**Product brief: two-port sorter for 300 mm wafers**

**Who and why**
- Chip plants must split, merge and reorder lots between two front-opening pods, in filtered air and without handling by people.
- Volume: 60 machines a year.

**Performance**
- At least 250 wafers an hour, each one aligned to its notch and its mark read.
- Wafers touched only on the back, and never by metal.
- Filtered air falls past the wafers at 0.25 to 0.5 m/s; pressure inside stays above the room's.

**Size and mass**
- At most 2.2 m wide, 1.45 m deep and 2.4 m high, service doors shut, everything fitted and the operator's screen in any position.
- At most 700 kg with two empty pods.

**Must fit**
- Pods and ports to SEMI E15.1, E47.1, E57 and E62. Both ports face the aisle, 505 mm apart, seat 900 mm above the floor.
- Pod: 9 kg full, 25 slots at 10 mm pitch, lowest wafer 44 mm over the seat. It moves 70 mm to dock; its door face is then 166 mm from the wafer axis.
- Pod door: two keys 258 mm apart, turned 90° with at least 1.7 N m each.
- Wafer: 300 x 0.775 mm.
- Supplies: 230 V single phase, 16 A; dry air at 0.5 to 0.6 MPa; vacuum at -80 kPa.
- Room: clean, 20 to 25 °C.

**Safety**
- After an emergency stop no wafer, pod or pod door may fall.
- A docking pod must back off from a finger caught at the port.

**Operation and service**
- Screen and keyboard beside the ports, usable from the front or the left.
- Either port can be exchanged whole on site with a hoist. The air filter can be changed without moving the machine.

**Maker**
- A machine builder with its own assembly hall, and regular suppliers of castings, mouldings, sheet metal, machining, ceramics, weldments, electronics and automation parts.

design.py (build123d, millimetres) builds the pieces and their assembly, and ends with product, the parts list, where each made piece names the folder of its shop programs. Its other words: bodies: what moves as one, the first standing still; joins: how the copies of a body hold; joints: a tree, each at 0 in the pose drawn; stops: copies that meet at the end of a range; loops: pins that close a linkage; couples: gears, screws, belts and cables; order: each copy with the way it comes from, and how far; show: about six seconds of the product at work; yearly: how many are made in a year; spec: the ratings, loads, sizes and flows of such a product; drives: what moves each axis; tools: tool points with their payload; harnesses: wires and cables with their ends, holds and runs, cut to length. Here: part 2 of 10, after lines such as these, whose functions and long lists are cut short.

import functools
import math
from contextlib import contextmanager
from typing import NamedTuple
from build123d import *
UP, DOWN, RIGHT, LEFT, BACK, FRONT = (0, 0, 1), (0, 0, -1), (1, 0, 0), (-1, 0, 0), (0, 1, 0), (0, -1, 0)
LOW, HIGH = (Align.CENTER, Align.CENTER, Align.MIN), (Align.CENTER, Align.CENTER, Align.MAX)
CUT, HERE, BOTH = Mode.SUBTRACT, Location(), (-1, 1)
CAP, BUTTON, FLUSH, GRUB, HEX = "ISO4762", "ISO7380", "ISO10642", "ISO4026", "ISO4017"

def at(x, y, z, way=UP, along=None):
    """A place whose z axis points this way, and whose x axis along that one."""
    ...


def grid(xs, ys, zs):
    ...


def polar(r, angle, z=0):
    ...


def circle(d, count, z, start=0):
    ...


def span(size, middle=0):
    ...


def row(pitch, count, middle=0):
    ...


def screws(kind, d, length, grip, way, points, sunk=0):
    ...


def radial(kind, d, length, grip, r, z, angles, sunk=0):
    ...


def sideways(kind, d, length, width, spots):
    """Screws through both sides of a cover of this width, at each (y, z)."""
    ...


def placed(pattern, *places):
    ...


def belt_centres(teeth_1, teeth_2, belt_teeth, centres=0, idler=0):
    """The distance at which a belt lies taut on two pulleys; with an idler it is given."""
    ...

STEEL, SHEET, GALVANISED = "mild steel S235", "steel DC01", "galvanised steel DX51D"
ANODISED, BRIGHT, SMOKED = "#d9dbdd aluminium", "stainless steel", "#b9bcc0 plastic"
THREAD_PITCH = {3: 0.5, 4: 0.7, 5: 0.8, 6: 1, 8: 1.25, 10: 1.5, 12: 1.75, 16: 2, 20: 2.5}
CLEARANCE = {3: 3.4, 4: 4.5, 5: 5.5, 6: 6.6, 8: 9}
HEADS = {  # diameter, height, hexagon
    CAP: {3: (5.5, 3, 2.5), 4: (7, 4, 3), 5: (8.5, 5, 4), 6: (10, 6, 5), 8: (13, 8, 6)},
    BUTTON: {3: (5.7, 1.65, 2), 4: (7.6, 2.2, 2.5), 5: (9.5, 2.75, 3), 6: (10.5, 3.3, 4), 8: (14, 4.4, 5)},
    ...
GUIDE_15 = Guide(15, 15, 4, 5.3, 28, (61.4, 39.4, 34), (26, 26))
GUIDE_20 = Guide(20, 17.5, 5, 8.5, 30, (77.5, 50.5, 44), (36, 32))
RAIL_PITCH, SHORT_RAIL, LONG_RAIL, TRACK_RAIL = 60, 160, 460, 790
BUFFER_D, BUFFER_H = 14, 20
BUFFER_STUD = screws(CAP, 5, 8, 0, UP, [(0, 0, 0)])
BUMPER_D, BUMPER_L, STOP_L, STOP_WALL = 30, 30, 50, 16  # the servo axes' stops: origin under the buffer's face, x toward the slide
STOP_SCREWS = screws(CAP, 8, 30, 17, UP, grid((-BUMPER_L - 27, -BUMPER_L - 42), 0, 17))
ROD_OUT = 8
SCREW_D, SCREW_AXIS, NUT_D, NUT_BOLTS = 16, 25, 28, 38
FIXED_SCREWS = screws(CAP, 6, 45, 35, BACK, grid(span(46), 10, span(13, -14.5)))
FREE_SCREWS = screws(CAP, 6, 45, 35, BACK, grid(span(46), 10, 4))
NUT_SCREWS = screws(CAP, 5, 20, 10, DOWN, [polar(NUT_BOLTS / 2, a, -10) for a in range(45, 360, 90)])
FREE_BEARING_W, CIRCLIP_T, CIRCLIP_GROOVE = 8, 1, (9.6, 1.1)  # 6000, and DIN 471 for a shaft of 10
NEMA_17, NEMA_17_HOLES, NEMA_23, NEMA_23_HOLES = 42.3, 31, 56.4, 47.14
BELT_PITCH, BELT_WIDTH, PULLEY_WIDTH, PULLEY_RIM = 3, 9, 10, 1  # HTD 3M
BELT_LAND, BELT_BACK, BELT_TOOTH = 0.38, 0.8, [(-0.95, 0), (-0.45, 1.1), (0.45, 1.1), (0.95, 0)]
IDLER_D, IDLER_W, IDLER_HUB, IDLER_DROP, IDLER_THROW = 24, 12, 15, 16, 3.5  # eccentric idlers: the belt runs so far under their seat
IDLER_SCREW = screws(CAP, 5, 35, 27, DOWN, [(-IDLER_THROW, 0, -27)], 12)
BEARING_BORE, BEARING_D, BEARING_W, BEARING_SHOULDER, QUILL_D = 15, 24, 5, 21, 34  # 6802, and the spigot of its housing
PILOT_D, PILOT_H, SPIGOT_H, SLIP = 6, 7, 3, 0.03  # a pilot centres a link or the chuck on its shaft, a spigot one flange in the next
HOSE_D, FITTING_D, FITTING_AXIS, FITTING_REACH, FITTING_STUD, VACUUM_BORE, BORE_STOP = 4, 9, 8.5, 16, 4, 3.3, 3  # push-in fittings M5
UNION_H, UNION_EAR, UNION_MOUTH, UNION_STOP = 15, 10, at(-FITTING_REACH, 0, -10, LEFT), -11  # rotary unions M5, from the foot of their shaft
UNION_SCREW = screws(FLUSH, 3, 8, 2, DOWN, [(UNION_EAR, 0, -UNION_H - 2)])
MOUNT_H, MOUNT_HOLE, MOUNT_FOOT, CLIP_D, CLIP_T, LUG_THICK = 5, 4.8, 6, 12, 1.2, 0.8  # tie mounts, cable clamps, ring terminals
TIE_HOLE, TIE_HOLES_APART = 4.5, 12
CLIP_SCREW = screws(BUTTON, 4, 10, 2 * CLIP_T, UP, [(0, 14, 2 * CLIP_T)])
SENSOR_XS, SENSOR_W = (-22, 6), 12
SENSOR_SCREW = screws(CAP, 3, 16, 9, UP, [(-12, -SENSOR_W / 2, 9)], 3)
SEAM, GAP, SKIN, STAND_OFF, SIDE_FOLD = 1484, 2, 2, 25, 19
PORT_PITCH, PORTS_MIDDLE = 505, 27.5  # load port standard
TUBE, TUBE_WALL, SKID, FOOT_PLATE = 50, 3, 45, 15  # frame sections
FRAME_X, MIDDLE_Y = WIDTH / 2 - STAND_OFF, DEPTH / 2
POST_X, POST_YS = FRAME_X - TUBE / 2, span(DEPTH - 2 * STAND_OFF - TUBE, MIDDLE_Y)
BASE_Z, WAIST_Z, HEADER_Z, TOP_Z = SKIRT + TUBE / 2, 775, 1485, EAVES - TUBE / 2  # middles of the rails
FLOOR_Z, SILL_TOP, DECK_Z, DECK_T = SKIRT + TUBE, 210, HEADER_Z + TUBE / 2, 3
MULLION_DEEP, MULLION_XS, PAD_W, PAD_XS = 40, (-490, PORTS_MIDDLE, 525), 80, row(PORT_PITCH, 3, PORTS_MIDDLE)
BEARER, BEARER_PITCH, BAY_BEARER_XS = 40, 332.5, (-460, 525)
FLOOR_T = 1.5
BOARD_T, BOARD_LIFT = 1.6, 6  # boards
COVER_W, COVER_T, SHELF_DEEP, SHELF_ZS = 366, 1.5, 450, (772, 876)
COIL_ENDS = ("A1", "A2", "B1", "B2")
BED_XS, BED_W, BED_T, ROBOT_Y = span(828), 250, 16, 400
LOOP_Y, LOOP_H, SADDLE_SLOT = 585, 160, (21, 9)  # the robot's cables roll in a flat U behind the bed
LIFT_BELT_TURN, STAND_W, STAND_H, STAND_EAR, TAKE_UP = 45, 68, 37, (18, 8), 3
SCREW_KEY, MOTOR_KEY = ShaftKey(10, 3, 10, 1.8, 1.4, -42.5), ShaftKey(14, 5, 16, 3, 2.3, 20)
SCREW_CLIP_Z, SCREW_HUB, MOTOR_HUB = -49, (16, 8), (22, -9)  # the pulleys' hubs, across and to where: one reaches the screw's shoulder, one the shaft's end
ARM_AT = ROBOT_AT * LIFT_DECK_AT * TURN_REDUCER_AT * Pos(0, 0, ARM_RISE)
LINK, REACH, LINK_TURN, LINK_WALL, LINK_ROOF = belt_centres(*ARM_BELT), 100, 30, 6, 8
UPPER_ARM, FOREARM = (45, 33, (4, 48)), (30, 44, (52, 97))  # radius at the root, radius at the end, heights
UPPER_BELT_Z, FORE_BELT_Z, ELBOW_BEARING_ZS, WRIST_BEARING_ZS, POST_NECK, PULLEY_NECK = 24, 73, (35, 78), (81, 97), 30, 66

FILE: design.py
WRIST_BOSS_ZS = (WRIST_BEARING_ZS[0] - 2, WRIST_BEARING_ZS[1])
ELBOW_FOOT, WRIST_FOOT = (link[2][0] + UNION_H for link in (UPPER_ARM, FOREARM))
SHOULDER_PORT, ELBOW_PORT = (at(x, 0, link[2][1] - LINK_ROOF - 5, RIGHT) for x, link in ((12.5, UPPER_ARM), (17, FOREARM)))
UPPER_ARM_AT = ARM_AT * Rot(0, 0, LINK_TURN)
ELBOW_AT = UPPER_ARM_AT * Pos(LINK, 0)
ELBOW_TURN, WRIST_TURN = 180 - 2 * LINK_TURN, 90 + LINK_TURN
FOREARM_AT = ELBOW_AT * Rot(0, 0, ELBOW_TURN)
WRIST_AT = FOREARM_AT * Pos(LINK, 0) * Rot(0, 0, WRIST_TURN)
SHOULDER_PULLEY_SCREWS = screws(CAP, 4, 30, 23.5, UP, circle(56, 3, 23.5), 5.5)
SHOULDER_SCREWS = screws(CAP, 4, 12, 3.5, UP, circle(18, 4, UPPER_ARM[2][1] - 4.5, 45), 4.5)
ELBOW_POST_SCREWS, ELBOW_SET_SCREW = screws(CAP, 3, 10, 5, DOWN, circle(42, 3, ELBOW_BEARING_ZS[0])), 5
FLANGE_T = 5  # of the shafts of wrist and aligner
ELBOW_SCREWS = screws(CAP, 4, 8, 3.5, UP, circle(26, 3, FOREARM[2][1] - 4.5, 60), 4.5)
BLADE_T, BLADE_W, FORK_GAP, WAFER_OUT, PAD_H, NOSE_D, SEAL_CORD, FOIL_T = 3, 150, 80, 300, 0.3, 10, 1.5, 0.5
HAND_XS, HAND_W, HAND_ZS = (-24, 90), 56, (FOREARM[2][1] + 1 + FLANGE_T, 111)
BLADE_ZS, SEAL_Z = (HAND_ZS[1], HAND_ZS[1] + BLADE_T), HAND_ZS[1] - 0.8 * SEAL_CORD
WAFER_Z, BLADE_PADS = BLADE_ZS[1] + PAD_H, [(WAFER_OUT - 70, 0), *[(WAFER_OUT + 70, y) for y in span(122)]]
BLADE_WAYS = [[(0, 0), BLADE_PADS[0]], *[[(WAFER_OUT - 130, 0), (WAFER_OUT - 70, y), (x, y)] for x, y in BLADE_PADS[1:]]]
WRIST_SCREWS = screws(CAP, 4, 8, 3.5, UP, circle(26, 3, HAND_ZS[1] - 4.5), 4.5)
BLADE_SCREWS = screws(FLUSH, 3, 12, 3 + BLADE_T, UP, grid((HAND_XS[0] + 10, HAND_XS[1] - 10), span(40), BLADE_ZS[1] + 3))

# ---- Aligner, from under its chuck
ALIGNER_GAP = 2  # it is levelled on four set screws, each beside a screw that draws it down
ALIGNER_AT, ALIGNER_XS, ALIGNER_W, ALIGNER_ZS, CHUCK_TOP, CHUCK_D = Pos(-440, ROBOT_Y, WAIST_Z + TUBE / 2 + ALIGNER_GAP), (-185, 58), 140, (10, 140, 150), 204, 60
ALIGNER_SCREWS = screws(CAP, 6, 20, ALIGNER_ZS[0] + ALIGNER_GAP, UP, grid([x - ALIGNER_AT.position.X for x in (-POST_X, BAY_BEARER_XS[0])], span(164), ALIGNER_ZS[0]))
ALIGNER_JACKS = screws(GRUB, 4, 8, 0, UP, [(seat.position.X + 12, seat.position.Y, 8 - ALIGNER_GAP) for seat in ALIGNER_SCREWS.seats], ALIGNER_ZS[0])
COLUMN_X, COLUMN_TOP, ALIGNER_POSTS = ALIGNER_XS[0] + 12, 256, grid(36, span(96), 0)
ALIGNER_FOOT_SCREWS = screws(CAP, 5, 16, 4.5, DOWN, grid((COLUMN_X - 6, 36), span(96), 5.5), 5.5)
ALIGNER_TOP_SCREWS = screws(CAP, 5, 16, 4.5, UP, grid(36, span(96), ALIGNER_ZS[1] + 4.5), 5.5)
COLUMN_SCREWS = screws(CAP, 4, 16, 7.5, LEFT, grid(COLUMN_X - 7.5, span(96), ALIGNER_ZS[1] + 5), 4.5)
ALIGNER_COVER_TURN = Rot(0, 0, 90)
ALIGNER_COVER_SCREWS = placed(sideways(BUTTON, 3, 8, ALIGNER_W + 2 * COVER_T, [(6 - COLUMN_X, 40), (0, ALIGNER_ZS[1] + 5)]), ALIGNER_COVER_TURN)
QUILL_ZS, CHUCK_BELT, CHUCK_BELT_AT = (135, 185), (72, 18, 111), Pos(0, 0, 128) * Rot(0, 0, 180)
CHUCK_SEAT, CHUCK_RING, CHUCK_GROOVE = QUILL_ZS[1] + 1 + FLANGE_T, 25, (2, 0.5)
QUILL_SCREWS = screws(CAP, 4, 12, 5, UP, circle(46, 3, ALIGNER_ZS[2] + 5))
CHUCK_SCREWS = screws(CAP, 4, 12, 7.5, UP, circle(26, 3, CHUCK_SEAT + 7.5), 5.5)
CHUCK_PINION_AT = CHUCK_BELT_AT * Pos(belt_centres(*CHUCK_BELT), 0)
CHUCK_MOTOR_AT = CHUCK_PINION_AT * Pos(0, 0, -17)
BRIDGE_H = ALIGNER_ZS[1] - CHUCK_MOTOR_AT.position.Z
BRIDGE_SCREWS = screws(CAP, 4, 12, 5.5, UP, grid(0, span(56), BRIDGE_H + 5.5), 4.5)
EDGE_PLACES = [at(COLUMN_X, 0, CHUCK_TOP + side * 36, (0, 0, -side)) for side in BOTH]
EDGE_SCREWS = screws(CAP, 4, 16, 7.5, LEFT, grid(-7.5, 0, span(14)), 4.5)
ID_READER_AT, ID_READER_SCREWS = Pos(-105, 44, ALIGNER_ZS[2]), screws(CAP, 4, 12, 5.5, DOWN, grid(span(90), 6, -5.5), 4.5)
SPINDLE_FOOT = CHUCK_BELT_AT.position.Z - PULLEY_WIDTH / 2
CHUCK_UNION_AT, STAY_X = Pos(0, 0, SPINDLE_FOOT) * Rot(0, 0, -30), 26
STAY_DROP = SPINDLE_FOOT - ALIGNER_ZS[0]
STAY_SCREW = screws(BUTTON, 4, 10, SKIN, UP, [(STAY_X + 12, 0, SKIN - STAY_DROP)])
ALIGNER_WAY, READER_WAY, SENSOR_WAY = (-90, 40), (-120, 48), (COLUMN_X + 8, -24)  # holes for cables and hose
ALIGNER_BOARD_AT, ALIGNER_BOARD_SIZE = Pos(-85, -27, ALIGNER_ZS[0] + BOARD_LIFT), (150, 76)
ALIGNER_BOARD_STUDS = screws(BUTTON, 3, 12, BOARD_T + BOARD_LIFT, UP, [(-70, 0, BOARD_T), *grid(70, span(66), BOARD_T)])
ALIGNER_BOARD_REST = Pos(2, -29)  # behind the motor's socket
ALIGNER_WIRING = {
    "J1": {"supply": ["VIN", "GND", "LINK_A", "LINK_B"]},
    "J2": {"chuck motor": [f"CHUCK_{end}" for end in COIL_ENDS]},
    "J3": {"sender": ["AUX24", "GND"], "receiver": ["AUX24", "GND", "EDGE"]},
}

# ---- Bays for switchgear and drives: y up, z from the back wall into the clean room
BAY_W, BAY_H, BAY_DEEP, BAY_SIDE = 560, 510, 195, 140
BAY_X, BAY_Z = FRAME_X - 3 - BAY_DEEP, WAIST_Z - TUBE / 2 - BAY_H / 2
DRIVE_BAY_Y = MIDDLE_Y + 8  # the right port's door goes down in front of it
POWER_BAY_AT, DRIVE_BAY_AT = at(-BAY_X, MIDDLE_Y, BAY_Z, RIGHT, BACK), at(BAY_X, DRIVE_BAY_Y, BAY_Z, LEFT, FRONT)
POWER_BAY_SCREWS, DRIVE_BAY_SCREWS = (screws(BUTTON, 6, 10, SKIN, FRONT, grid(span(520, y - MIDDLE_Y), BAY_H / 2 - SKIN, BAY_X - abs(x)))
                                      for x, y in zip(BAY_BEARER_XS, (MIDDLE_Y, DRIVE_BAY_Y)))
BAY_RAIL, BAY_FOOT = 30, BAY_Z - BAY_H / 2  # each bay stands on a rail between the posts; these screws are in the cabinet's axes
POWER_FOOT_SCREWS, DRIVE_FOOT_SCREWS = (screws(BUTTON, 6, 10, SKIN, UP, grid(side * POST_X, span(400, MIDDLE_Y), BAY_FOOT + SKIN)) for side in BOTH)
GROMMET_HOLE, BAY_LANES = 40, span(490)
DRIVE_BAY_WAYS = [at(u, -BAY_H / 2, -103, FRONT) for u in BAY_LANES]
POWER_BAY_WAYS = [*DRIVE_BAY_WAYS, *[at(u, BAY_H / 2, -103, BACK) for u in BAY_LANES], at(BAY_W / 2, 215, -53, RIGHT)]
BAY_INSIDE = at(0, 0, -SKIN, DOWN, LEFT)  # from here on z runs toward the opening
POWER_WALL, DRIVE_WALL = POWER_BAY_AT * BAY_INSIDE, DRIVE_BAY_AT * BAY_INSIDE
DIN_W, DIN_H, DIN_L, DIN_YS = 35, 7.5, 420, (116, -108)  # top hat rail 35 x 7.5
DIN_SCREWS = screws(BUTTON, 4, 8, 1, UP, grid(span(DIN_L - 24), 0, 1))
DIN_UNITS = {  # width, height, depth, terminals at top and at bottom, height of the nose
    "Breaker": (35.6, 85, 68, 2, 45), "Contactor": (45, 85, 97, 6, 45), "Safety relay": (67.5, 100, 85, 14, 60), "Power supply": (85, 125, 128, 8, 125),
    "Protector": (100, 90, 70, 16, 45), "Controller": (130, 100, 75, 24, 60), "Network switch": (30, 115, 70, 3, 115),
    "Earth terminal": (6.2, 47.7, 42, 1, 20), "End bracket": (9.5, 44, 30, 0, 44),
}
DIN_ROWS = (["Earth terminal"] * 3 + ["Breaker"] * 3 + ["Contactor"] * 2 + ["Power supply"], ["Safety relay", "Protector", "Controller", "Network switch"])
JACK, SWITCH_JACKS = (11.8, 8.2, 13), row(20, 5)  # RJ45: width, height, depth
DUCT_SIZE, DUCT_PITCH, POWER_DUCT_YS, DRIVE_DUCT_Y = (420, 40, 60), 20, (228, 0, -220), -40
DUCT_SLOTS, DUCT_SCREWS = row(DUCT_PITCH, DUCT_SIZE[0] // DUCT_PITCH - 1), screws(BUTTON, 4, 8, 1.5, UP, grid(span(380), 0, 1.5))
DRIVE_XS, DRIVE_Y, DRIVE_H, DRIVE_SCREWS = row(60, 4, -10), 132, 132, screws(CAP, 4, 8, 4, UP, grid(0, span(156), 4))
DRIVE_SIZES, DRIVE_DEEP = {"reach": "Small", "turn": "Small", "lift": "Large", "track": "Large"}, {"Small": 135, "Large": 150}
DRIVE_TERMINALS, DRIVE_JACKS = {"mains": (-4, 20), "logic": (4, 38), "motor": (-4, 60), "encoder": (4, 80)}, span(50)
COMPUTER_AT, COMPUTER_SIZE, COMPUTER_SCREWS = Pos(30, -160), (240, 150, 70), screws(CAP, 4, 8, 3, UP, grid(span(256), span(110), 3))
COMPUTER_PORTS = {name: at(-COMPUTER_SIZE[0] / 2, y, 35, LEFT, BACK) for name, y in zip(("supply", "monitor", "network", "bus"), row(28, 4, 12))}
BAY_FAN_AT, BAY_FAN_SIZE, BAY_FAN_T, BAY_FAN_D, BAY_FAN_HUB = Pos(190, DRIVE_Y), 120, 25, 116, 44  # it blows the drives' 160 W out by the door's perforation
BAY_FAN_SCREWS = screws(CAP, 4, 30, BAY_FAN_T, UP, [(u, u, BAY_FAN_T) for u in span(105)])
EARTH_BAR_AT, EARTH_BAR_WAYS, EARTH_BAR_SCREWS = Pos(130, 28), row(6, 5), screws(CAP, 4, 16, 10, UP, grid(span(42), 0, 10))
TUBE_WAY_D, TUBE_WAYS = 18, {"Left header tube": [(-603, 115), (-603, 620)], "Right header tube": [(603, 620)], "Front header tube": [(450, 50)]}  # cables pass the filter deck
TUBE_MOUNTS = {"Front right post": at(590, STAND_OFF + TUBE, 1340, BACK), "Left mullion": at(-500, STAND_OFF + MULLION_DEEP, 930, BACK)}  # cable ties

# Bundles are tied to bridges cut in the sheets: first and last tie in the cabinet's axes, the bundle's size
TIE_PITCH, TIE_WINDOW, TIE_BRIDGE, FLOOR_TOP, BAY_TOP = 148, (6, 3), 6, FLOOR_Z + FLOOR_T, BAY_Z + BAY_H / 2
FLOOR_LINES = {
    **{f"{name} floor": ((-410, y), (400, y), bundle) for name, y, bundle in (("control", 100, 13), ("network", 170, 4), ("monitor", 179, 4.6), ("mains", 644, 8))},
    "axes floor": ((110, LOOP_Y), (420, LOOP_Y), 9), "blade hose": ((110, 626), (-400, 626), HOSE_D), "hose floor": ((-370, 200), (-5, 200), 11),
    "hose trunk": ((-450, 545), (-450, 280), 15), "host floor": ((-490, 570), (-490, 230), 4), "manifold floor": ((-560, 220), (-560, 560), 6),
}
BAY_LINES = {  # on the power bay's top and sides, with the way that the sheet looks
    "bay top": ((-545, 215, BAY_TOP), (-545, 362, BAY_TOP), 7, UP), "reader top": ((-553, 232, BAY_TOP), (-553, 310, BAY_TOP), 4, UP),
    "chuck hose top": ((-530, 540, BAY_TOP), (-530, 505, BAY_TOP), HOSE_D, UP),
    "chuck hose": (*grid(-555, MIDDLE_Y + BAY_W / 2 - SKIN, (330, 660)), HOSE_D, FRONT), "bay side": (*grid(-545, MIDDLE_Y - BAY_W / 2 + SKIN, (330, 660)), 4.6, BACK),
}
BAY_TIES = {  # on the back walls, beside the ducts: lane, height, bundle
    "Power bay": {"mains upper": (0, 110, 10), "mains middle": (0, 65, 10), "mains lower": (0, -85, 10),
                  "control upper": (1, 110, 18), "control waist": (1, 40, 18), "control middle": (1, -60, 22), "control lower": (1, -115, 24)},
    "Drive bay": {"mains in": (1, -110, 8), "control in": (0, -140, 6)},
}
FLOOR_SLOT = (44, 10)
FLOOR_SLOTS = [*grid([x for middle in span(BEARER_PITCH, PORTS_MIDDLE) for x in row(15, 18, middle)] + row(15, 12, 480), (135, 240, 553), 0), *grid(row(15, 15, -452), 135, 0)]

# Utility panel, in the rear wall's axes
ISOLATOR_AT, NETWORK_AT, GLAND_AT, UNION_PLACES = Pos(480, 640), Pos(475, 190), Pos(420, 530), [Pos(u, 330) for u in span(120, 480)]
ISOLATOR_SCREWS = screws(CAP, 4, 16, 6 + SKIN, UP, grid(span(48), span(48), 6))
REGULATOR_AT, MANIFOLD_AT = (place * Pos(0, -140) for place in UNION_PLACES)
AIR_KNOB_AT, AIR_INLET_AT, AIR_COLLAR_D, AIR_DRUM_D, AIR_GAUGE_D = Pos(0, 40), Pos(0, 80), 30, 20, 23  # from the shut-off valve's outlet
SERVICE_DEEP, SERVICE_H, SERVICE_SCREWS = 62, 50, screws(BUTTON, 4, 10, SKIN, UP, grid(0, span(34), 0))
SERVICE_INLET, SERVICE_OUTLETS = at(0, SERVICE_H / 2, -52, BACK), [at(x, y, -SERVICE_DEEP, DOWN) for y in span(24) for x in span(18)]

# ---- Console, from the foot of its pivot
WASHER_T, WASHER_SQUEEZED = 2, 1.7
CONSOLE_AT, CONSOLE_SWING, ARM_W, ARM_H, BRACKET_ZS = Pos(-685, 52, 904), 90, 40, 36, (-124, -WASHER_SQUEEZED)
CONSOLE_PAD_T, PIVOT_D, PIVOT_L, PIVOT_THREAD, PIVOT_BUSH, HUB_D = 15, 20, 60, (16, 22), (23, 30), 50
PIVOT_SEAT = ARM_H + WASHER_SQUEEZED - PIVOT_L  # the screw's shoulder is let into the bracket, and carries the console's moment
BRACKET_X = -FRAME_X - CONSOLE_PAD_T - CONSOLE_AT.position.X
WALL_BRACKET_SCREWS = screws(CAP, 8, 30, 20, LEFT, grid(BRACKET_X - 20, 0, (-68, -112)), 60)  # bracket and pivot
STOP_PIN_R, STOP_PIN_TURN = 19, 135
MONITOR_WAY_AT, MONITOR_WAY_D = Pos(-110, 1010), 20  # in the left wall's axes
STEM_AT, STEM_W, STEM_TOP = Pos(-170, 0), 25, 430  # from here on from the stem
STEM_SCREWS = screws(CAP, 8, 45, 27.5, DOWN, grid(0, span(20), 8.5), 8.5)
MONITOR_AT, MONITOR_SIZE = at(0, -65, 390, BACK, LEFT), (366, 296, 40)
VESA_SCREWS = screws(CAP, 4, 16, 8, UP, grid(span(100), span(100), 8))  # VESA 100
NECK_SCREWS = screws(CAP, 6, 80, 72.5, UP, grid(0, span(36), 80.5), 4.5)
TRAY_SIZE, TRAY_Y, TRAY_ZS = (340, 200), -385, (38, 43)
CRADLE_W, CRADLE_FRONT, CRADLE_SCREWS = 50, -230, screws(CAP, 6, 45, 28.5, BACK, grid(0, 8.5, (64, 104)), 11.5)
WEDGE_SLOPE_YS, WEDGE_RISE = (TRAY_Y - 85, CRADLE_FRONT - 35), 28
WEDGE_SCREWS = screws(CAP, 6, 25, 12, FRONT, grid(span(22), CRADLE_FRONT - 12, 28))
TRAY_SCREWS = screws(FLUSH, 4, 12, 5, UP, [*grid(span(140), -450, TRAY_ZS[1]), *grid(span(72), -298, TRAY_ZS[1])])
KEYBOARD_AT, KEYBOARD_SIZE, KEYBOARD_TILT, MOUSE_AT = Pos(-51, -375, TRAY_ZS[1]), (192, 140, 20), 7, Pos(125, -400, TRAY_ZS[1])
HOLDER_AT, HOLDER_SCREWS = Pos(128, -312, TRAY_ZS[1]), screws(CAP, 4, 12, 5, DOWN, grid(span(50), 0, -5))


PIECES = {}


def title(function):
    return function.__name__.removeprefix("make_").replace("_", " ").capitalize()


def made(material, finish, **more):
    """Enters the piece in the parts list as made."""
    def enter(function):
        PIECES[title(function)] = {"folder": function.__name__.removeprefix("make_"), "material": material, "finish": finish, **more}
        return functools.cache(function)
    return enter


def bought(name, material=None, finish=None, grams=None, **more):
    """Enters the piece in the parts list as bought."""
    def enter(function):
        PIECES[title(function)] = {"bought": name, **({"material": material, "finish": finish, "grams": grams} if material else {}), **more}
        return functools.cache(function)
    return enter


def point(place, x=0, y=0, z=0):
    return [round(v, 3) for v in (place * Pos(x, y, z)).position]


def heading(place, way):
    return [round(v, 6) for v in (place * Pos(*way)).position - place.position]


def thread(d, start, end, male=False, pitch=None):
    return [{"male": male, "d": d, "pitch": pitch or THREAD_PITCH[d], "from": list(start), "to": list(end)}]


def tap_end(pattern):
    return pattern.length + (0 if pattern.kind == GRUB else 3 * THREAD_PITCH[pattern.d])


def threads_for(*patterns):
    return [t for p in patterns for seat in p.seats for t in thread(p.d, point(seat, z=-p.grip), point(seat, z=-tap_end(p)))]


def block(xs, ys, zs, mode=Mode.ADD):
    with Locations((sum(xs) / 2, sum(ys) / 2, sum(zs) / 2)):
        Box(abs(xs[1] - xs[0]), abs(ys[1] - ys[0]), abs(zs[1] - zs[0]), mode=mode)


def disc(d, zs, mode=Mode.ADD, places=(HERE,)):
    places = [p if isinstance(p, Location) else Pos(p[0], p[1]) for p in places]
    with Locations(*[p * Pos(0, 0, min(zs)) for p in places]):
        Cylinder(d / 2, abs(zs[1] - zs[0]), align=LOW, mode=mode)


def sketch_plane(axis, ends):
    """Sketches across X are drawn in (y, z), across Y in (x, z) and across Z in (x, y)."""
    return {"X": Plane.YZ.offset(min(ends)), "Y": Plane.XZ.offset(-max(ends)), "Z": Plane.XY.offset(min(ends))}[axis]


def slab(us, vs, ends, radius, mode=Mode.ADD, axis="Z"):
    """A plate or pocket with round corners."""
    with BuildSketch(sketch_plane(axis, ends)) as sketch:
        with Locations((sum(us) / 2, sum(vs) / 2)):
            RectangleRounded(abs(us[1] - us[0]), abs(vs[1] - vs[0]), radius)
    extrude(sketch.sketch, abs(ends[1] - ends[0]), mode=mode)


def prism(outline, ends, radius=0, mode=Mode.ADD, axis="Z"):
    """A corner (u, v, r) has a radius of its own."""
    plane = sketch_plane(axis, ends)
    with BuildSketch(plane) as sketch:
        Polygon(*[corner[:2] for corner in outline], align=None)
        for u, v, r, *_ in [(*corner, radius) for corner in outline]:
            if r:
                fillet(sketch.vertices().sort_by_distance((u, v, 0))[0], r)
    extrude(sketch.sketch, abs(ends[1] - ends[0]), dir=plane.z_dir, mode=mode)


def hoop(corners, radius, width, zs):
    """A closed band along these corners; radius: of its middle line."""
    with BuildPart() as part:
        with BuildSketch() as middle:
            Polygon(*corners, align=None)
            fillet(middle.vertices(), radius)
        with BuildSketch(Plane.XY.offset(zs[0])):
            offset(middle.sketch, width / 2)
            offset(middle.sketch, -width / 2, mode=CUT)
        extrude(part.pending_faces[-1], zs[1] - zs[0], dir=UP)
    return part.part


def groove(points, width, zs):
    """A slot that follows these points."""
    for a, b in zip(points, points[1:]):
        with BuildSketch(Plane.XY.offset(zs[0])) as sketch:
            SlotCenterPoint(((a[0] + b[0]) / 2, (a[1] + b[1]) / 2), b, width)
        extrude(sketch.sketch, zs[1] - zs[0], dir=UP, mode=CUT)


def turned(profile, mode=Mode.ADD):
    """A profile of (radius, z), revolved about z."""
    with BuildSketch(Plane.XZ) as sketch:
        Polygon(*profile, align=None)
    revolve(sketch.sketch, Axis.Z, mode=mode)


def lever_outline(r1, r2, length):
    """Two circles on the x axis and their tangents."""
    lean = math.degrees(math.acos((r1 - r2) / length))
    (x1, y1, _), (x2, y2, _) = polar(r1, lean), polar(r2, lean)
    return Wire([Edge.make_three_point_arc((x1, y1), (-r1, 0), (x1, -y1)), Edge.make_line((x1, -y1), (length + x2, -y2)),
                 Edge.make_three_point_arc((length + x2, -y2), (length + r2, 0), (length + x2, y2)), Edge.make_line((length + x2, y2), (x1, y1))])


def lever(r1, r2, length, zs, mode=Mode.ADD):
    extrude(Pos(0, 0, zs[0]) * Face(lever_outline(r1, r2, length)), zs[1] - zs[0], dir=UP, mode=mode)


def clear(*patterns, of=HERE):
    """Clearance holes, with their counterbores and countersinks; of: where the piece lies among the patterns."""
    for p in patterns:
        seats, (head, height, _) = placed(p, of.inverse()).seats, HEADS[p.kind][p.d]
        disc(CLEARANCE[p.d], (-p.grip, 0), CUT, seats)
        if p.kind == FLUSH:
            with Locations(*seats), Locations((0, 0, -height)):
                Cone(p.d / 2, head / 2 + 2 * p.sunk, height + 2 * p.sunk, align=LOW, mode=CUT)
        elif p.sunk:
            disc(math.ceil(head + 0.9), (0, p.sunk), CUT, seats)


def slotted(pattern, angle):
    """Upright holes with their counterbores, drawn out at this angle, by which a belt is tensioned."""
    (dx, dy, _), head = polar(TAKE_UP / 2, angle), HEADS[pattern.kind][pattern.d][0]
    for seat in pattern.seats:
        x, y, z = point(seat)
        for width, depth in ((CLEARANCE[pattern.d], -pattern.grip), (math.ceil(head + 0.9), pattern.sunk)):
            if depth:
                groove([(x - dx, y - dy), (x + dx, y + dy)], width, sorted((z, point(seat, z=depth)[2])))


def tap(*patterns, of=HERE, more=0):
    """Tapped holes; more takes them further, through the piece."""
    for p in patterns:
        mouth, beyond = (p.sunk, 1) if p.kind == GRUB else (-p.grip, more)
        disc(p.d, (-tap_end(p) - beyond, mouth + 0.2), CUT, placed(p, of.inverse()).seats)


def bend(centre, quarter, ends, t, axis):
    """A right-angled bend at an inside radius of t; quarter: the signs of the way in which it bulges."""
    with BuildSketch(sketch_plane(axis, ends)) as sketch:
        with Locations(centre):
            Circle(2 * t)
            Circle(t, mode=CUT)
            Rectangle(3 * t, 3 * t, align=tuple(Align.MIN if sign > 0 else Align.MAX for sign in quarter), mode=Mode.INTERSECT)
    extrude(sketch.sketch, ends[1] - ends[0])


def tie_places(start, end, way=UP):
    """Evenly along a line on a face that looks this way; x along the line."""
    start, run = Vector(start), Vector(end) - Vector(start)
    count = math.ceil(run.length / TIE_PITCH)
    return [Location(Plane(start + run * k / count, x_dir=run, z_dir=way)) for k in range(count + 1)]


def floor_ties(name):
    return tie_places(*[(x, y, FLOOR_TOP) for x, y in FLOOR_LINES[name][:2]])


def bay_ties(name):
    start, end, _, way = BAY_LINES[name]
    return tie_places(start, end, way)


def wall_tie(bay, name):
    lane, y, _ = BAY_TIES[bay][name]
    return BAY_INSIDE * at(BAY_LANES[lane], y, 0, UP, BACK)


def tie_bridges(places, t):
    """At each place two windows, through which a cable tie goes round the bridge between them."""
    with Locations(*places), Locations(*grid(0, span(TIE_BRIDGE + TIE_WINDOW[1]), 0)):
        Box(*TIE_WINDOW, t, align=HIGH, mode=CUT)


def tray(us, vs, depth, t):
    """A sheet with its face on z = 0 and edges folded to -z at an inside radius of t. depth: one, or (left, right, bottom, top)."""
    depths = depth if isinstance(depth, tuple) else (depth,) * 4
    radius, corner = ([size if d else 0 for d in depths] for size in (2 * t, t + 0.3))
    block((us[0] + radius[0], us[1] - radius[1]), (vs[0] + radius[2], vs[1] - radius[3]), (-t, 0))
    for edge, out, deep, axis in zip((*us, *vs), BOTH * 2, depths, "YYXX"):
        if deep:
            ends, k = (vs, 2) if axis == "Y" else (us, 0)
            bend((edge - out * 2 * t, -2 * t), (out, 1), (ends[0] + radius[k], ends[1] - radius[k + 1]), t, axis)
            wall, along = (edge, edge - out * t), (ends[0] + corner[k], ends[1] - corner[k + 1])
            block(*((wall, along) if axis == "Y" else (along, wall)), (-deep, -2 * t))


def wrap(xs, ys, zs, radius, t):
    """An upright U of sheet, open toward +y."""
    slab(xs, (ys[0], ys[1] + 2 * radius), zs, radius)
    slab((xs[0] + t, xs[1] - t), (ys[0] + t, ys[1] + 4 * radius), zs, radius - t, CUT)
    block(xs, (ys[1], ys[1] + 3 * radius), zs, CUT)


def pitch_radius(teeth):
    return teeth * BELT_PITCH / (2 * math.pi)


def groove_angles(teeth_1, teeth_2, *belt):
    """Where a tooth of the belt lies on each of its pulleys, counted from the line of centres."""
    r1, r2, centres = pitch_radius(teeth_1), pitch_radius(teeth_2), belt_centres(teeth_1, teeth_2, *belt)
    lean = math.acos((r1 - r2) / centres)
    return math.degrees(lean + BELT_PITCH / 2 / r1), math.degrees(lean + (centres * math.sin(lean) - BELT_PITCH / 2) / r2)


def rim_diameter(teeth):
    return round(2 * pitch_radius(teeth) + 3)


def toothed(teeth, zs, start, rim=0):
    """An HTD 3M pulley, with a groove at the angle start. Of a belt's two pulleys one has a rim above (1), the other below (-1)."""
    tip = pitch_radius(teeth) - BELT_LAND
    half, step = math.degrees(1.05 / tip), 360 / teeth
    arcs = []
    for k in range(teeth):
        a = start + k * step
        arcs.append(Edge.make_three_point_arc(polar(tip, a - half), polar(tip - 1.2, a), polar(tip, a + half)))
        arcs.append(Edge.make_three_point_arc(polar(tip, a + half), polar(tip, a + step / 2), polar(tip, a + step - half)))
    extrude(Pos(0, 0, zs[0]) * Face(Wire(arcs)), zs[1] - zs[0], dir=UP)
    if rim:
        disc(rim_diameter(teeth), (zs[rim > 0], zs[rim > 0] + rim * PULLEY_RIM))


# ======== Standard parts and units that several modules use

@functools.cache
def make_screw(kind, d, length):
    head, height, key = HEADS[kind][d]
    top = {CAP: [(d / 2, 0), (head / 2, 0), (head / 2, 0.9 * height), (0.45 * head, height), (0, height)],
           BUTTON: [(d / 2, 0), (head / 2, 0), (head / 2, 0.2 * height), (0.4 * head, 0.65 * height), (0.24 * head, height), (0, height)],
           FLUSH: [(d / 2, -height), (head / 2, 0), (0, 0)],
           GRUB: [(d / 2, 0), (0, 0)], HEX: [(d / 2, 0), (0, 0)]}[kind]
    with BuildPart() as part:
        turned([(0, -length), (d / 2 - 0.4, -length), (d / 2, 0.4 - length), *top])
        with BuildSketch(Plane.XY.offset(top[-1][1])):
            RegularPolygon(key / 2, 6, major_radius=False)
        if kind == HEX:
            extrude(amount=height)
        else:
            extrude(amount=-key / 2, mode=CUT)
    return part.part


def ring(outside, bore, zs):
    with BuildPart() as part:
        disc(outside, zs)
        disc(bore, zs, CUT)
    return part.part


def dowel(d, length):
    with BuildPart() as part:
        disc(d, (0, length))
        chamfer(part.edges().filter_by(GeomType.CIRCLE), d / 10)
    return part.part


def hexagon(flats, zs):
    with BuildSketch(Plane.XY.offset(zs[0])) as sketch:
        RegularPolygon(flats / 2, 6, major_radius=False)
    extrude(sketch.sketch, zs[1] - zs[0])


def nut(d, flats, zs):
    with BuildPart() as part:
        hexagon(flats, zs)
        disc(d, zs, CUT)
    return part.part


def rail_screws(guide, length):
    seat = guide.height - guide.sink
    return screws(CAP, guide.screw, 16, seat, UP, grid(row(RAIL_PITCH, (length - 14) // RAIL_PITCH + 1), 0, seat), guide.sink)


def carriage_screws(guide, length, grip, sunk=0):
    return screws(CAP, guide.screw, length, grip, UP, grid(span(guide.holes[0]), span(guide.holes[1]), guide.top + grip), sunk)


def stop_places(guide, rail_at, travel):
    """Beside the rail, where the carriages end their travel."""
    return [rail_at * Pos(x, guide.width / 2 + BUFFER_D / 2 + 1) for x in span(travel + guide.block[0] + BUFFER_D)]


def rail_section(guide, play=0):
    w, waist, h = guide.width / 2 + play, 0.365 * guide.width + play, guide.height
    half = [(w, 0), (w, 0.45 * h), (waist, 0.58 * h), (waist, 0.68 * h), (w, 0.8 * h), (w, h + play)]
    return half + [(-y, z) for y, z in reversed(half)]


def rail(guide, length):
    with BuildPart() as part:
        prism(rail_section(guide), span(length), axis="X")
        clear(rail_screws(guide, length))
    return part.part


def grease_nipple(place):
    with BuildPart(mode=Mode.PRIVATE) as nipple:
        hexagon(4.5, (-0.5, 2))
        turned([(0, 2), (1.3, 2), (1.3, 3), (2, 3.6), (1.2, 5), (0, 5)])
        disc(1, (2, 5), CUT)
    add(place * nipple.part)


def carriage(guide):
    length, steel, width = guide.block
    with BuildPart() as part:
        block(span(steel), span(width), (4.5, guide.top))
        block(span(length), span(width - 1), (4.5, guide.top - 1.2))  # end caps with wipers
        grease_nipple(at(length / 2, 0, guide.top - 5.5, RIGHT))
        prism(rail_section(guide, 0.05), span(length), mode=CUT, axis="X")
        tap(carriage_screws(guide, guide.screw, 0))
    return part.part


GUIDE_15_NAME, GUIDE_20_NAME = "profile rail and carriage 15, standard, 11.4 kN", f"profile rail and carriage 20, standard, {TRACK_RAIL} long, 17.8 kN"


@bought(GUIDE_15_NAME, "bearing steel", "ground steel", 232)
def make_short_rail():
    return rail(GUIDE_15, SHORT_RAIL)


@bought(GUIDE_15_NAME, "bearing steel", "ground steel", 667)
def make_long_rail():
    return rail(GUIDE_15, LONG_RAIL)


@bought(GUIDE_15_NAME, "bearing steel", "ground steel", 180, threads=threads_for(carriage_screws(GUIDE_15, 4, 0)))
def make_rail_carriage():
    return carriage(GUIDE_15)


@bought(GUIDE_20_NAME, "bearing steel", "ground steel", 1680)
def make_track_rail():
    return rail(GUIDE_20, TRACK_RAIL)


@bought(GUIDE_20_NAME, "bearing steel", "ground steel", 300, threads=threads_for(carriage_screws(GUIDE_20, 5, 0)))
def make_track_carriage():
    return carriage(GUIDE_20)


@bought("stop buffer 14 x 20, hard polyurethane, stud M5 x 8", "polyurethane", "black plastic", 6, threads=thread(5, (0, 0, 0), (0, 0, -BUFFER_STUD.length), True))
def make_end_stop():
    with BuildPart() as part:
        disc(BUFFER_D, (0, BUFFER_H))
        disc(BUFFER_STUD.d, (-BUFFER_STUD.length, 0))
    return part.part


@bought("impact buffer 30 x 30, polyurethane 80 Shore A, 30 J, stud M8 x 12", "polyurethane", "black plastic", 38, threads=thread(8, (0, 0, -BUMPER_L), (0, 0, -BUMPER_L - 12), True))
def make_axis_buffer():
    with BuildPart() as part:
        disc(BUMPER_D, (-BUMPER_L, 0))
        fillet(part.edges().sort_by(Axis.Z)[-1], 3)
        disc(8, (-BUMPER_L - 12, -BUMPER_L))
    return part.part


def stop_block(height):
    """It backs a buffer whose axis lies along the travel, so high."""
    front, back, top = -BUMPER_L, -BUMPER_L - STOP_L, height + BUMPER_D / 2
    with BuildPart() as part:
        prism([(front, 0), (front, top), (front - STOP_WALL, top), (front - STOP_WALL, STOP_SCREWS.grip, 4.2), (back, STOP_SCREWS.grip), (back, 0)], span(BUMPER_D), axis="Y")
        disc(8, (-STOP_WALL, 0), CUT, [at(front, 0, height, RIGHT)])  # M8
        clear(STOP_SCREWS)
    return part.part


def key_shape(key, mode=Mode.ADD):
    with BuildSketch(Plane.YZ.offset(key.shaft / 2 - key.in_shaft)) as sketch:
        with Locations((0, key.z)):
            SlotOverall(key.length, key.width, rotation=90)
    extrude(sketch.sketch, key.width, mode=mode)


def ball_screw(length, keyed=False):
    r, seat = SCREW_D / 2, length + FREE_BEARING_W
    with BuildPart() as part:
        turned([(0, -51), (4.5, -51), (5, -50.5), (5, -36), (6, -36), (6, 0), (r, 0), (r, length), (5, length), (5, length + 10.5), (4.5, length + 11), (0, length + 11)])
        add(ring(SCREW_D, CIRCLIP_GROOVE[0], (seat, seat + CIRCLIP_GROOVE[1])), mode=CUT)
        if keyed:
            key_shape(SCREW_KEY, CUT)
            add(ring(SCREW_D, CIRCLIP_GROOVE[0], (SCREW_CLIP_Z - CIRCLIP_GROOVE[1], SCREW_CLIP_Z)), mode=CUT)
    return part.part


def ball_screw_threads(lead, length):
    return thread(SCREW_D, (0, 0, 0), (0, 0, length), True, lead) + thread(12, (0, 0, -36), (0, 0, -22), True, 1)


def ball_nut(greased=1):
    with BuildPart() as part:
        disc(48, (-10, 0))
        block(span(48), span(40), (-10, 0), Mode.INTERSECT)
        disc(NUT_D - 0.02, (0, 47))
        grease_nipple(at(24 * greased, 0, -5, (greased, 0, 0)))
        disc(SCREW_D + 0.1, (-10, 47), CUT)
        clear(NUT_SCREWS)
    return part.part


def ball_nut_thread(lead):
    return thread(SCREW_D, (0, 0, -10), (0, 0, 47), pitch=lead)


def support_block(zs, bore, pattern):
    with BuildPart() as part:
        block(span(60), (-SCREW_AXIS, 10), zs)
        block(span(35), (-SCREW_AXIS, 18), zs)
        disc(bore, zs, CUT)
        clear(pattern)
    return part.part


FIXED_SUPPORT, FREE_SUPPORT = "bearing block BK12 with two angular contact bearings and lock nut", "bearing block BF12 with a floating ball bearing"


@bought(FIXED_SUPPORT, "steel C45", "blackened steel", 361)
def make_fixed_support():
    return support_block((-27, -2), 19.9, FIXED_SCREWS)


@bought(FIXED_SUPPORT, "bearing steel", "ground steel", 39, threads=thread(12, (0, 0, -34), (0, 0, -26), pitch=1))
def make_fixed_support_inner():
    return ring(19.8, 12, (-34, 0))  # collars, inner rings and lock nut

@bought(FREE_SUPPORT, "steel C45", "blackened steel", 258)
def make_free_support():
    return support_block((-6, 14), 26.1, FREE_SCREWS)


@bought(FREE_SUPPORT, "bearing steel", "ground steel", 20)
def make_free_support_bearing():
    return ring(26, 10, (0, FREE_BEARING_W))


@bought("shaft circlip DIN 471 10 x 1, groove 9.6 x 1.1", "spring steel", "blackened spring steel", 0.4)
def make_circlip():
    lugs = grid(span(5.4), -6, 0)
    with BuildPart() as part:
        disc(12.5, (0, CIRCLIP_T), places=[(0, 0.35)])
        disc(3.2, (0, CIRCLIP_T), places=lugs)
        disc(1.5, (0, CIRCLIP_T), CUT, lugs)
        disc(CIRCLIP_GROOVE[0], (0, CIRCLIP_T), CUT)
        block(span(2.4), (-9, 0), (0, CIRCLIP_T), CUT)
    return part.part


def bellows_coupling(motor_bore):
    with BuildPart() as part:
        disc(32, (0, 13), places=[HERE, Pos(0, 0, 27)])
        disc(22, (13, 27))
        disc(29, span(2), places=[Pos(0, 0, z) for z in row(3.2, 4, 20)])
        disc(motor_bore, (0, 13), CUT)
        disc(20, (13, 27), CUT)
        disc(10, (27, 40), CUT)
    return part.part


def servo_screws(servo, length):
    return screws(CAP, servo.screw, length, servo.flange, DOWN, circle(servo.bolts, servo.holes, -servo.flange, 45), servo.length)


def servo_sockets(servo):
    """The mouths for power and for the encoder."""
    return grid(0, 0.65 * servo.square, (-0.55 * servo.length, 0.4 * servo.square - servo.length))


def servo_case(servo):
    """The flange lies on z = 0, the shaft points up and the plugs to +y."""
    size, length = servo.square, servo.length
    with BuildPart() as part:
        block(span(size), span(size), (0.3 * size - length, 0))
        chamfer(part.edges().filter_by(Axis.Z), 0.06 * size)
        block(span(size - 4), span(size - 4), (-length, 0.3 * size - length))  # encoder
        disc(servo.spigot[0], (0, servo.spigot[1]))
        for _, y, z in servo_sockets(servo):
            block(span(0.35 * size), (0, y), span(0.22 * size, z))
        disc(2.4 * servo.screw, (-length, -servo.flange), CUT, circle(servo.bolts + 1, servo.holes, 0, 45))
        disc(CLEARANCE[servo.screw], (-servo.flange, 0), CUT, circle(servo.bolts, servo.holes, 0, 45))
        disc(servo.shaft[0] + 0.1, (-0.8 * length, servo.spigot[1]), CUT)
    return part.part


def motor_shaft(d, zs, flat=0):
    """flat: the length of a flat of 0.5 at the outer end, looking to +x."""
    with BuildPart() as part:
        disc(d, zs)
        if flat:
            block((d / 2 - 0.5, d), span(d), (zs[1] - flat, zs[1]), CUT)
    return part.part


def servo_shaft(servo, flat=0):
    return motor_shaft(servo.shaft[0], (0.1 - 0.8 * servo.length, servo.shaft[1]), flat)


def nema_17_screws(length, grip, sunk=0):
    return screws(CAP, 3, length, grip, UP, grid(span(NEMA_17_HOLES), span(NEMA_17_HOLES), grip), sunk)


def nema_17_case(shaft):
    with BuildPart() as part:
        block(span(NEMA_17), span(NEMA_17), (-40, 0))
        chamfer(part.edges().filter_by(Axis.Z), 4.5)
        disc(22, (0, 2))
        block(span(16), (NEMA_17 / 2, NEMA_17 / 2 + 6), (-39, -31))  # socket
        disc(shaft + 0.1, (-34, 2), CUT)
        tap(nema_17_screws(4, 0))
    return part.part


def pulley_screw(bore, d=4, length=5, z=0):
    """A set screw that bears on the shaft's flat."""
    return radial(GRUB, d, length, 0, bore / 2 - 0.5 + length, z, [0], 30)


def flanged_pulley(teeth, bore, screw, start, rim):
    with BuildPart() as part:
        toothed(teeth, span(PULLEY_WIDTH), start, rim)
        disc(bore, span(PULLEY_WIDTH + 2 * PULLEY_RIM), CUT)
        tap(screw)
    return part.part


def belt_line(wheels, grow=0):
    """Anticlockwise round wheels (x, y, radius); a negative radius bears on the belt's back."""
    wheels = [(Vector(x, y), r + grow) for x, y, r in wheels]
    pairs = list(zip(wheels, wheels[1:] + wheels[:1]))
    normals = [math.degrees(math.atan2((b - a).Y, (b - a).X) - math.acos((ra - rb) / (b - a).length)) for (a, ra), (b, rb) in pairs]
    edges = []
    for k, ((a, ra), (b, rb)) in enumerate(pairs):
        wrapped = (normals[k] - normals[k - 1]) % math.copysign(360, ra)
        arc = [a + Vector(polar(ra, normals[k - 1] + share * wrapped)) for share in (0, 0.5, 1)]
        edges += [Edge.make_three_point_arc(*arc), Edge.make_line(arc[-1], b + Vector(polar(rb, normals[k])))]
    return Wire(edges)


@functools.cache
def belt_wheels(teeth_1, teeth_2, teeth, centres=0, idler=0):
    """A pulley at the origin and one on the x axis; at x = idler, the idler presses the strand on the -y side in until the belt is taut."""
    first, second = (0, 0, pitch_radius(teeth_1)), (belt_centres(teeth_1, teeth_2, teeth, centres, idler), 0, pitch_radius(teeth_2))
    if not idler:
        return first, second
    r = IDLER_D / 2 + BELT_BACK
    ys = [-second[2] - r, 0]
    while ys[1] - ys[0] > 0.001:
        wheels = first, (idler, sum(ys) / 2, -r), second
        ys[belt_line(wheels).length > teeth * BELT_PITCH] = sum(ys) / 2
    return wheels


def idler_at(belt):
    """The idler's seat, in the belt's axes."""
    return Pos(*belt_wheels(*belt)[1][:2], IDLER_DROP)


def timing_belt(*belt):
    wheels, teeth = belt_wheels(*belt), belt[2]
    line, inside = belt_line(wheels), []
    for k in range(teeth):
        for along, deep in BELT_TOOTH:
            u = (k + 0.5 + along / BELT_PITCH) / teeth
            inside.append(line.position_at(u) + Vector(UP).cross(line.tangent_at(u)) * (BELT_LAND + deep))
    with BuildPart() as part:
        section = Face(belt_line(wheels, BELT_BACK), [Wire.make_polygon(inside)])
        extrude(Pos(0, 0, -BELT_WIDTH / 2) * section, BELT_WIDTH, dir=UP)
    return part.part


IDLER = f"eccentric belt idler, roller {IDLER_D} x {IDLER_W} on sealed ball bearings, throw {IDLER_THROW}"


@bought(IDLER, "stainless steel", BRIGHT, 38)
def make_idler_hub():
    """A spanner turns it about its screw until the belt has 40 N; the screw then locks it."""
    low, high = span(IDLER_W + 0.2, -IDLER_DROP)
    with BuildPart() as part:
        disc(17.5, (high, 0))
        disc(IDLER_HUB, (low, high))
        hexagon(17, (-IDLER_SCREW.grip, low))
        clear(IDLER_SCREW)
    return part.part


@bought(IDLER, "stainless steel", "ground steel", 20)
def make_idler_roller():
    return ring(IDLER_D, IDLER_HUB + 0.06, span(IDLER_W, -IDLER_DROP))


def belt_name(teeth):
    return f"timing belt round-tooth 3 mm, 9 wide, endless, {BELT_PITCH * teeth} long, {teeth} teeth"


def reducer_flange_screws(reducer):
    _, thick, bolts, count = reducer.flange
    return screws(CAP, 3, 16, thick, UP, circle(bolts, count, thick))


def reducer_output_screws(reducer, length, grip, sunk=0):
    _, z, bolts, count, d = reducer.output
    return screws(CAP, d, length, grip, UP, circle(bolts, count, z + grip), sunk)


def reducer_input_screws(reducer, length, grip, sunk=0):
    _, z, bolts = reducer.drive
    return screws(CAP, 3, length, grip, DOWN, circle(bolts, 3, z - grip, 60), sunk)


def reducer_housing(reducer):
    with BuildPart() as part:
        disc(reducer.body[0] - 0.02, (-reducer.body[1], reducer.output[1] - 1))
        disc(reducer.flange[0], (0, reducer.flange[1]))
        disc(reducer.output[0] + 0.2, (2.2, reducer.output[1]), CUT)
        disc(reducer.shaft[0] + 0.2, (-reducer.body[1], 3), CUT)
        clear(reducer_flange_screws(reducer))
    return part.part


def reducer_output(reducer):
    with BuildPart() as part:
        disc(reducer.output[0], (2.3, reducer.output[1]))
        disc(reducer.shaft[0] + 0.4, (2.3, reducer.output[1]), CUT)
        disc(reducer.recess, (reducer.output[1] - SPIGOT_H - 0.5, reducer.output[1]), CUT)
        tap(reducer_output_screws(reducer, reducer.output[4] + 1, 0))
    return part.part


def reducer_input(reducer):
    d, z, _ = reducer.drive
    with BuildPart() as part:
        disc(reducer.shaft[0], (z, reducer.output[1] - SPIGOT_H - 1))
        disc(d, (z, -reducer.body[1] - 0.2))
        disc(reducer.shaft[1], (z, reducer.output[1]), CUT)
        tap(reducer_input_screws(reducer, 4, 0))
    return part.part


def cylinder_screws(cylinder):
    grip = {4: 15, 5: 11}[cylinder.screw]
    return screws(CAP, cylinder.screw, 20, grip, UP, grid(8 - cylinder.length, span(cylinder.width - 12), grip), cylinder.thick - grip)


def cylinder_ports(cylinder):
    """M5 air ports, at the rod's end and at the cap's; z out of each, x toward the cap."""
    return [at(x, cylinder.ports * cylinder.width / 2, cylinder.thick / 2, (0, cylinder.ports, 0), LEFT) for x in (-7, 18 - cylinder.length)]


def port_threads(cylinder):
    return [t for port in cylinder_ports(cylinder) for t in thread(5, point(port), point(port, z=-FITTING_STUD - 2))]


def cylinder_body(cylinder):
    """It lies on z = 0, and the rod leaves its face at x = 0 toward +x."""
    with BuildPart() as part:
        slab(span(cylinder.width), (0, cylinder.thick), (-cylinder.length, 0), 1.5, axis="X")
        disc(cylinder.rod + 0.1, (14 - cylinder.length, 0), CUT, [at(0, 0, cylinder.thick / 2, RIGHT)])
        disc(5, (-FITTING_STUD - 2, 0), CUT, cylinder_ports(cylinder))
        clear(cylinder_screws(cylinder))
    return part.part


def cylinder_rod(cylinder):
    axis = [at(0, 0, cylinder.thick / 2, RIGHT)]
    with BuildPart() as part:
        disc(cylinder.rod, (14.1 - cylinder.length, ROD_OUT), places=axis)
        disc(cylinder.thread, (ROD_OUT, ROD_OUT + cylinder.stud), places=axis)
    return part.part


def rod_thread(cylinder):
    return thread(cylinder.thread, (ROD_OUT, 0, cylinder.thick / 2), (ROD_OUT + cylinder.stud, 0, cylinder.thick / 2), True)


def rod_hole(cylinder, place):
    disc(cylinder.thread, (ROD_OUT, ROD_OUT + cylinder.stud + 2), CUT, [place * at(0, 0, cylinder.thick / 2, RIGHT)])


@bought("BEARING 6802")
def make_bearing_outer_ring():
    return ring(BEARING_D, 18, (0, BEARING_W))


@bought("BEARING 6802")
def make_bearing_inner_ring():
    return ring(17.9, BEARING_BORE, (0, BEARING_W))


def fitting(ways):
    """It seats on z = 0; ways: where its mouths look."""
    with BuildPart() as part:
        disc(5, (-FITTING_STUD, 0))
        hexagon(8, (0, 3))
        disc(FITTING_D - 1, (3, FITTING_AXIS + FITTING_D / 2 + 0.3))
        mouths = [fitting_mouth(way) for way in ways]
        disc(FITTING_D, (-12, -2), places=mouths)
        disc(7, (-FITTING_REACH, 0), places=mouths)  # release collar
        disc(HOSE_D + 0.1, (-11, 0), CUT, mouths)
        disc(2, (-FITTING_REACH, 0), CUT, mouths)
        disc(2.5, (-FITTING_STUD, FITTING_AXIS + 1.5), CUT)
    return part.part


def fitting_mouth(way):
    return Pos(0, 0, FITTING_REACH) if way == UP else at(way[0] * FITTING_REACH, 0, FITTING_AXIS, way)


FITTING_THREAD = thread(5, (0, 0, 0), (0, 0, -FITTING_STUD), True)


@bought("miniature push-in fitting, straight, M5, for 4 mm tube", "brass", "nickel", 3, threads=FITTING_THREAD)
def make_hose_stud():
    return fitting([UP])


@bought("miniature push-in fitting, swivel elbow, M5, for 4 mm tube", "brass", "nickel", 4, threads=FITTING_THREAD)
def make_hose_elbow():
    return fitting([RIGHT])


@bought("miniature push-in fitting, swivel branch tee, M5, for 4 mm tube", "brass", "nickel", 6, threads=FITTING_THREAD)
def make_hose_tee():
    return fitting([RIGHT, LEFT])


ROTARY_UNION = "miniature rotary union M5, ball bearing, push-in for 4 mm tube"


@bought(ROTARY_UNION, "brass", "nickel", 2, threads=thread(5, (0, 0, 0), (0, 0, FITTING_STUD), True))
def make_union_rotor():
    with BuildPart() as part:
        disc(5, (0, FITTING_STUD))
        hexagon(8, (-3, 0))
        disc(4, (-8, -3))
        disc(2.2, (-8, FITTING_STUD), CUT)
    return part.part


@bought(ROTARY_UNION, "aluminium", "nickel", 7, threads=threads_for(UNION_SCREW))
def make_union_elbow():
    with BuildPart() as part:
        lever(6, 4, UNION_EAR, (-UNION_H, -3.1))
        disc(FITTING_D, (-12, 0), places=[UNION_MOUTH])
        disc(4.06, (-8.1, 0), CUT)
        disc(2.2, (UNION_STOP, 0), CUT)
        disc(HOSE_D + 0.1, (-11, 0), CUT, [UNION_MOUTH])
        disc(1.8, (-FITTING_REACH, 0), CUT, [UNION_MOUTH])
        tap(UNION_SCREW)
    return part.part


@bought("cable tie saddle 24 x 8 for spot welding", STEEL, "zinc steel", 2)
def make_tie_saddle():
    with BuildPart() as part:
        block(span(24), span(8), (0, 1))
        block(span(9), span(8), (0, MOUNT_H))
        block(span(7), span(8), (0, MOUNT_H - 1), CUT)
    return part.part


@bought("cable tie mount with ribbed foot, for a blind hole of 4.8", "PA6", "black plastic", 0.6)
def make_tie_mount():
    with BuildPart() as part:
        slab(span(14), span(8), (0, MOUNT_H), 1.5)
        block(span(5), span(8), (1.4, 3.4), CUT)
        turned([(0, 0), (MOUNT_HOLE / 2 + 0.04, 0), (MOUNT_HOLE / 2 + 0.04, 1 - MOUNT_FOOT), (1.6, -MOUNT_FOOT), (0, -MOUNT_FOOT)])
    return part.part


def mount_holes(*places):
    disc(MOUNT_HOLE, (-MOUNT_FOOT - 1, 0), CUT, places)


def tie_holes(t, *places, sunk=0):
    """At each place two holes through a plate so thick, for a cable tie; behind, it lies in a groove so deep."""
    disc(TIE_HOLE, (-t, 0), CUT, [place * Pos(0, y) for place in places for y in span(TIE_HOLES_APART)])
    if sunk:
        with BuildSketch(*[Plane(place).offset(-t) for place in places]) as sketch:
            SlotCenterToCenter(TIE_HOLES_APART, 8.5, rotation=90)
        extrude(sketch.sketch, sunk, mode=CUT)


@bought("cable clamp, nylon loop for a bundle of 12, hole 4.5", "PA6", "black plastic", 1.2)
def make_cable_clamp():
    axis = [at(0, 0, CLIP_D / 2 + CLIP_T, RIGHT)]
    with BuildPart() as part:
        disc(CLIP_D + 2 * CLIP_T, span(10), places=axis)
        block(span(10), (0, 19), (0, 2 * CLIP_T))
        disc(CLIP_D, span(10), CUT, axis)
        clear(CLIP_SCREW)
    return part.part


@bought("inductive block sensor 12 x 12 x 28, side face, 4 mm on all metals, PNP 24 V, with leads", "PBT", "#e0a020 plastic", 9)
def make_end_sensor():
    """It looks toward +y."""
    with BuildPart() as part:
        slab(SENSOR_XS, (-SENSOR_W, 0), (0, SENSOR_W), 1)
        disc(8, (-0.2, 0), CUT, [at(0, 0, SENSOR_W / 2, BACK)])
        clear(SENSOR_SCREW)
    return part.part
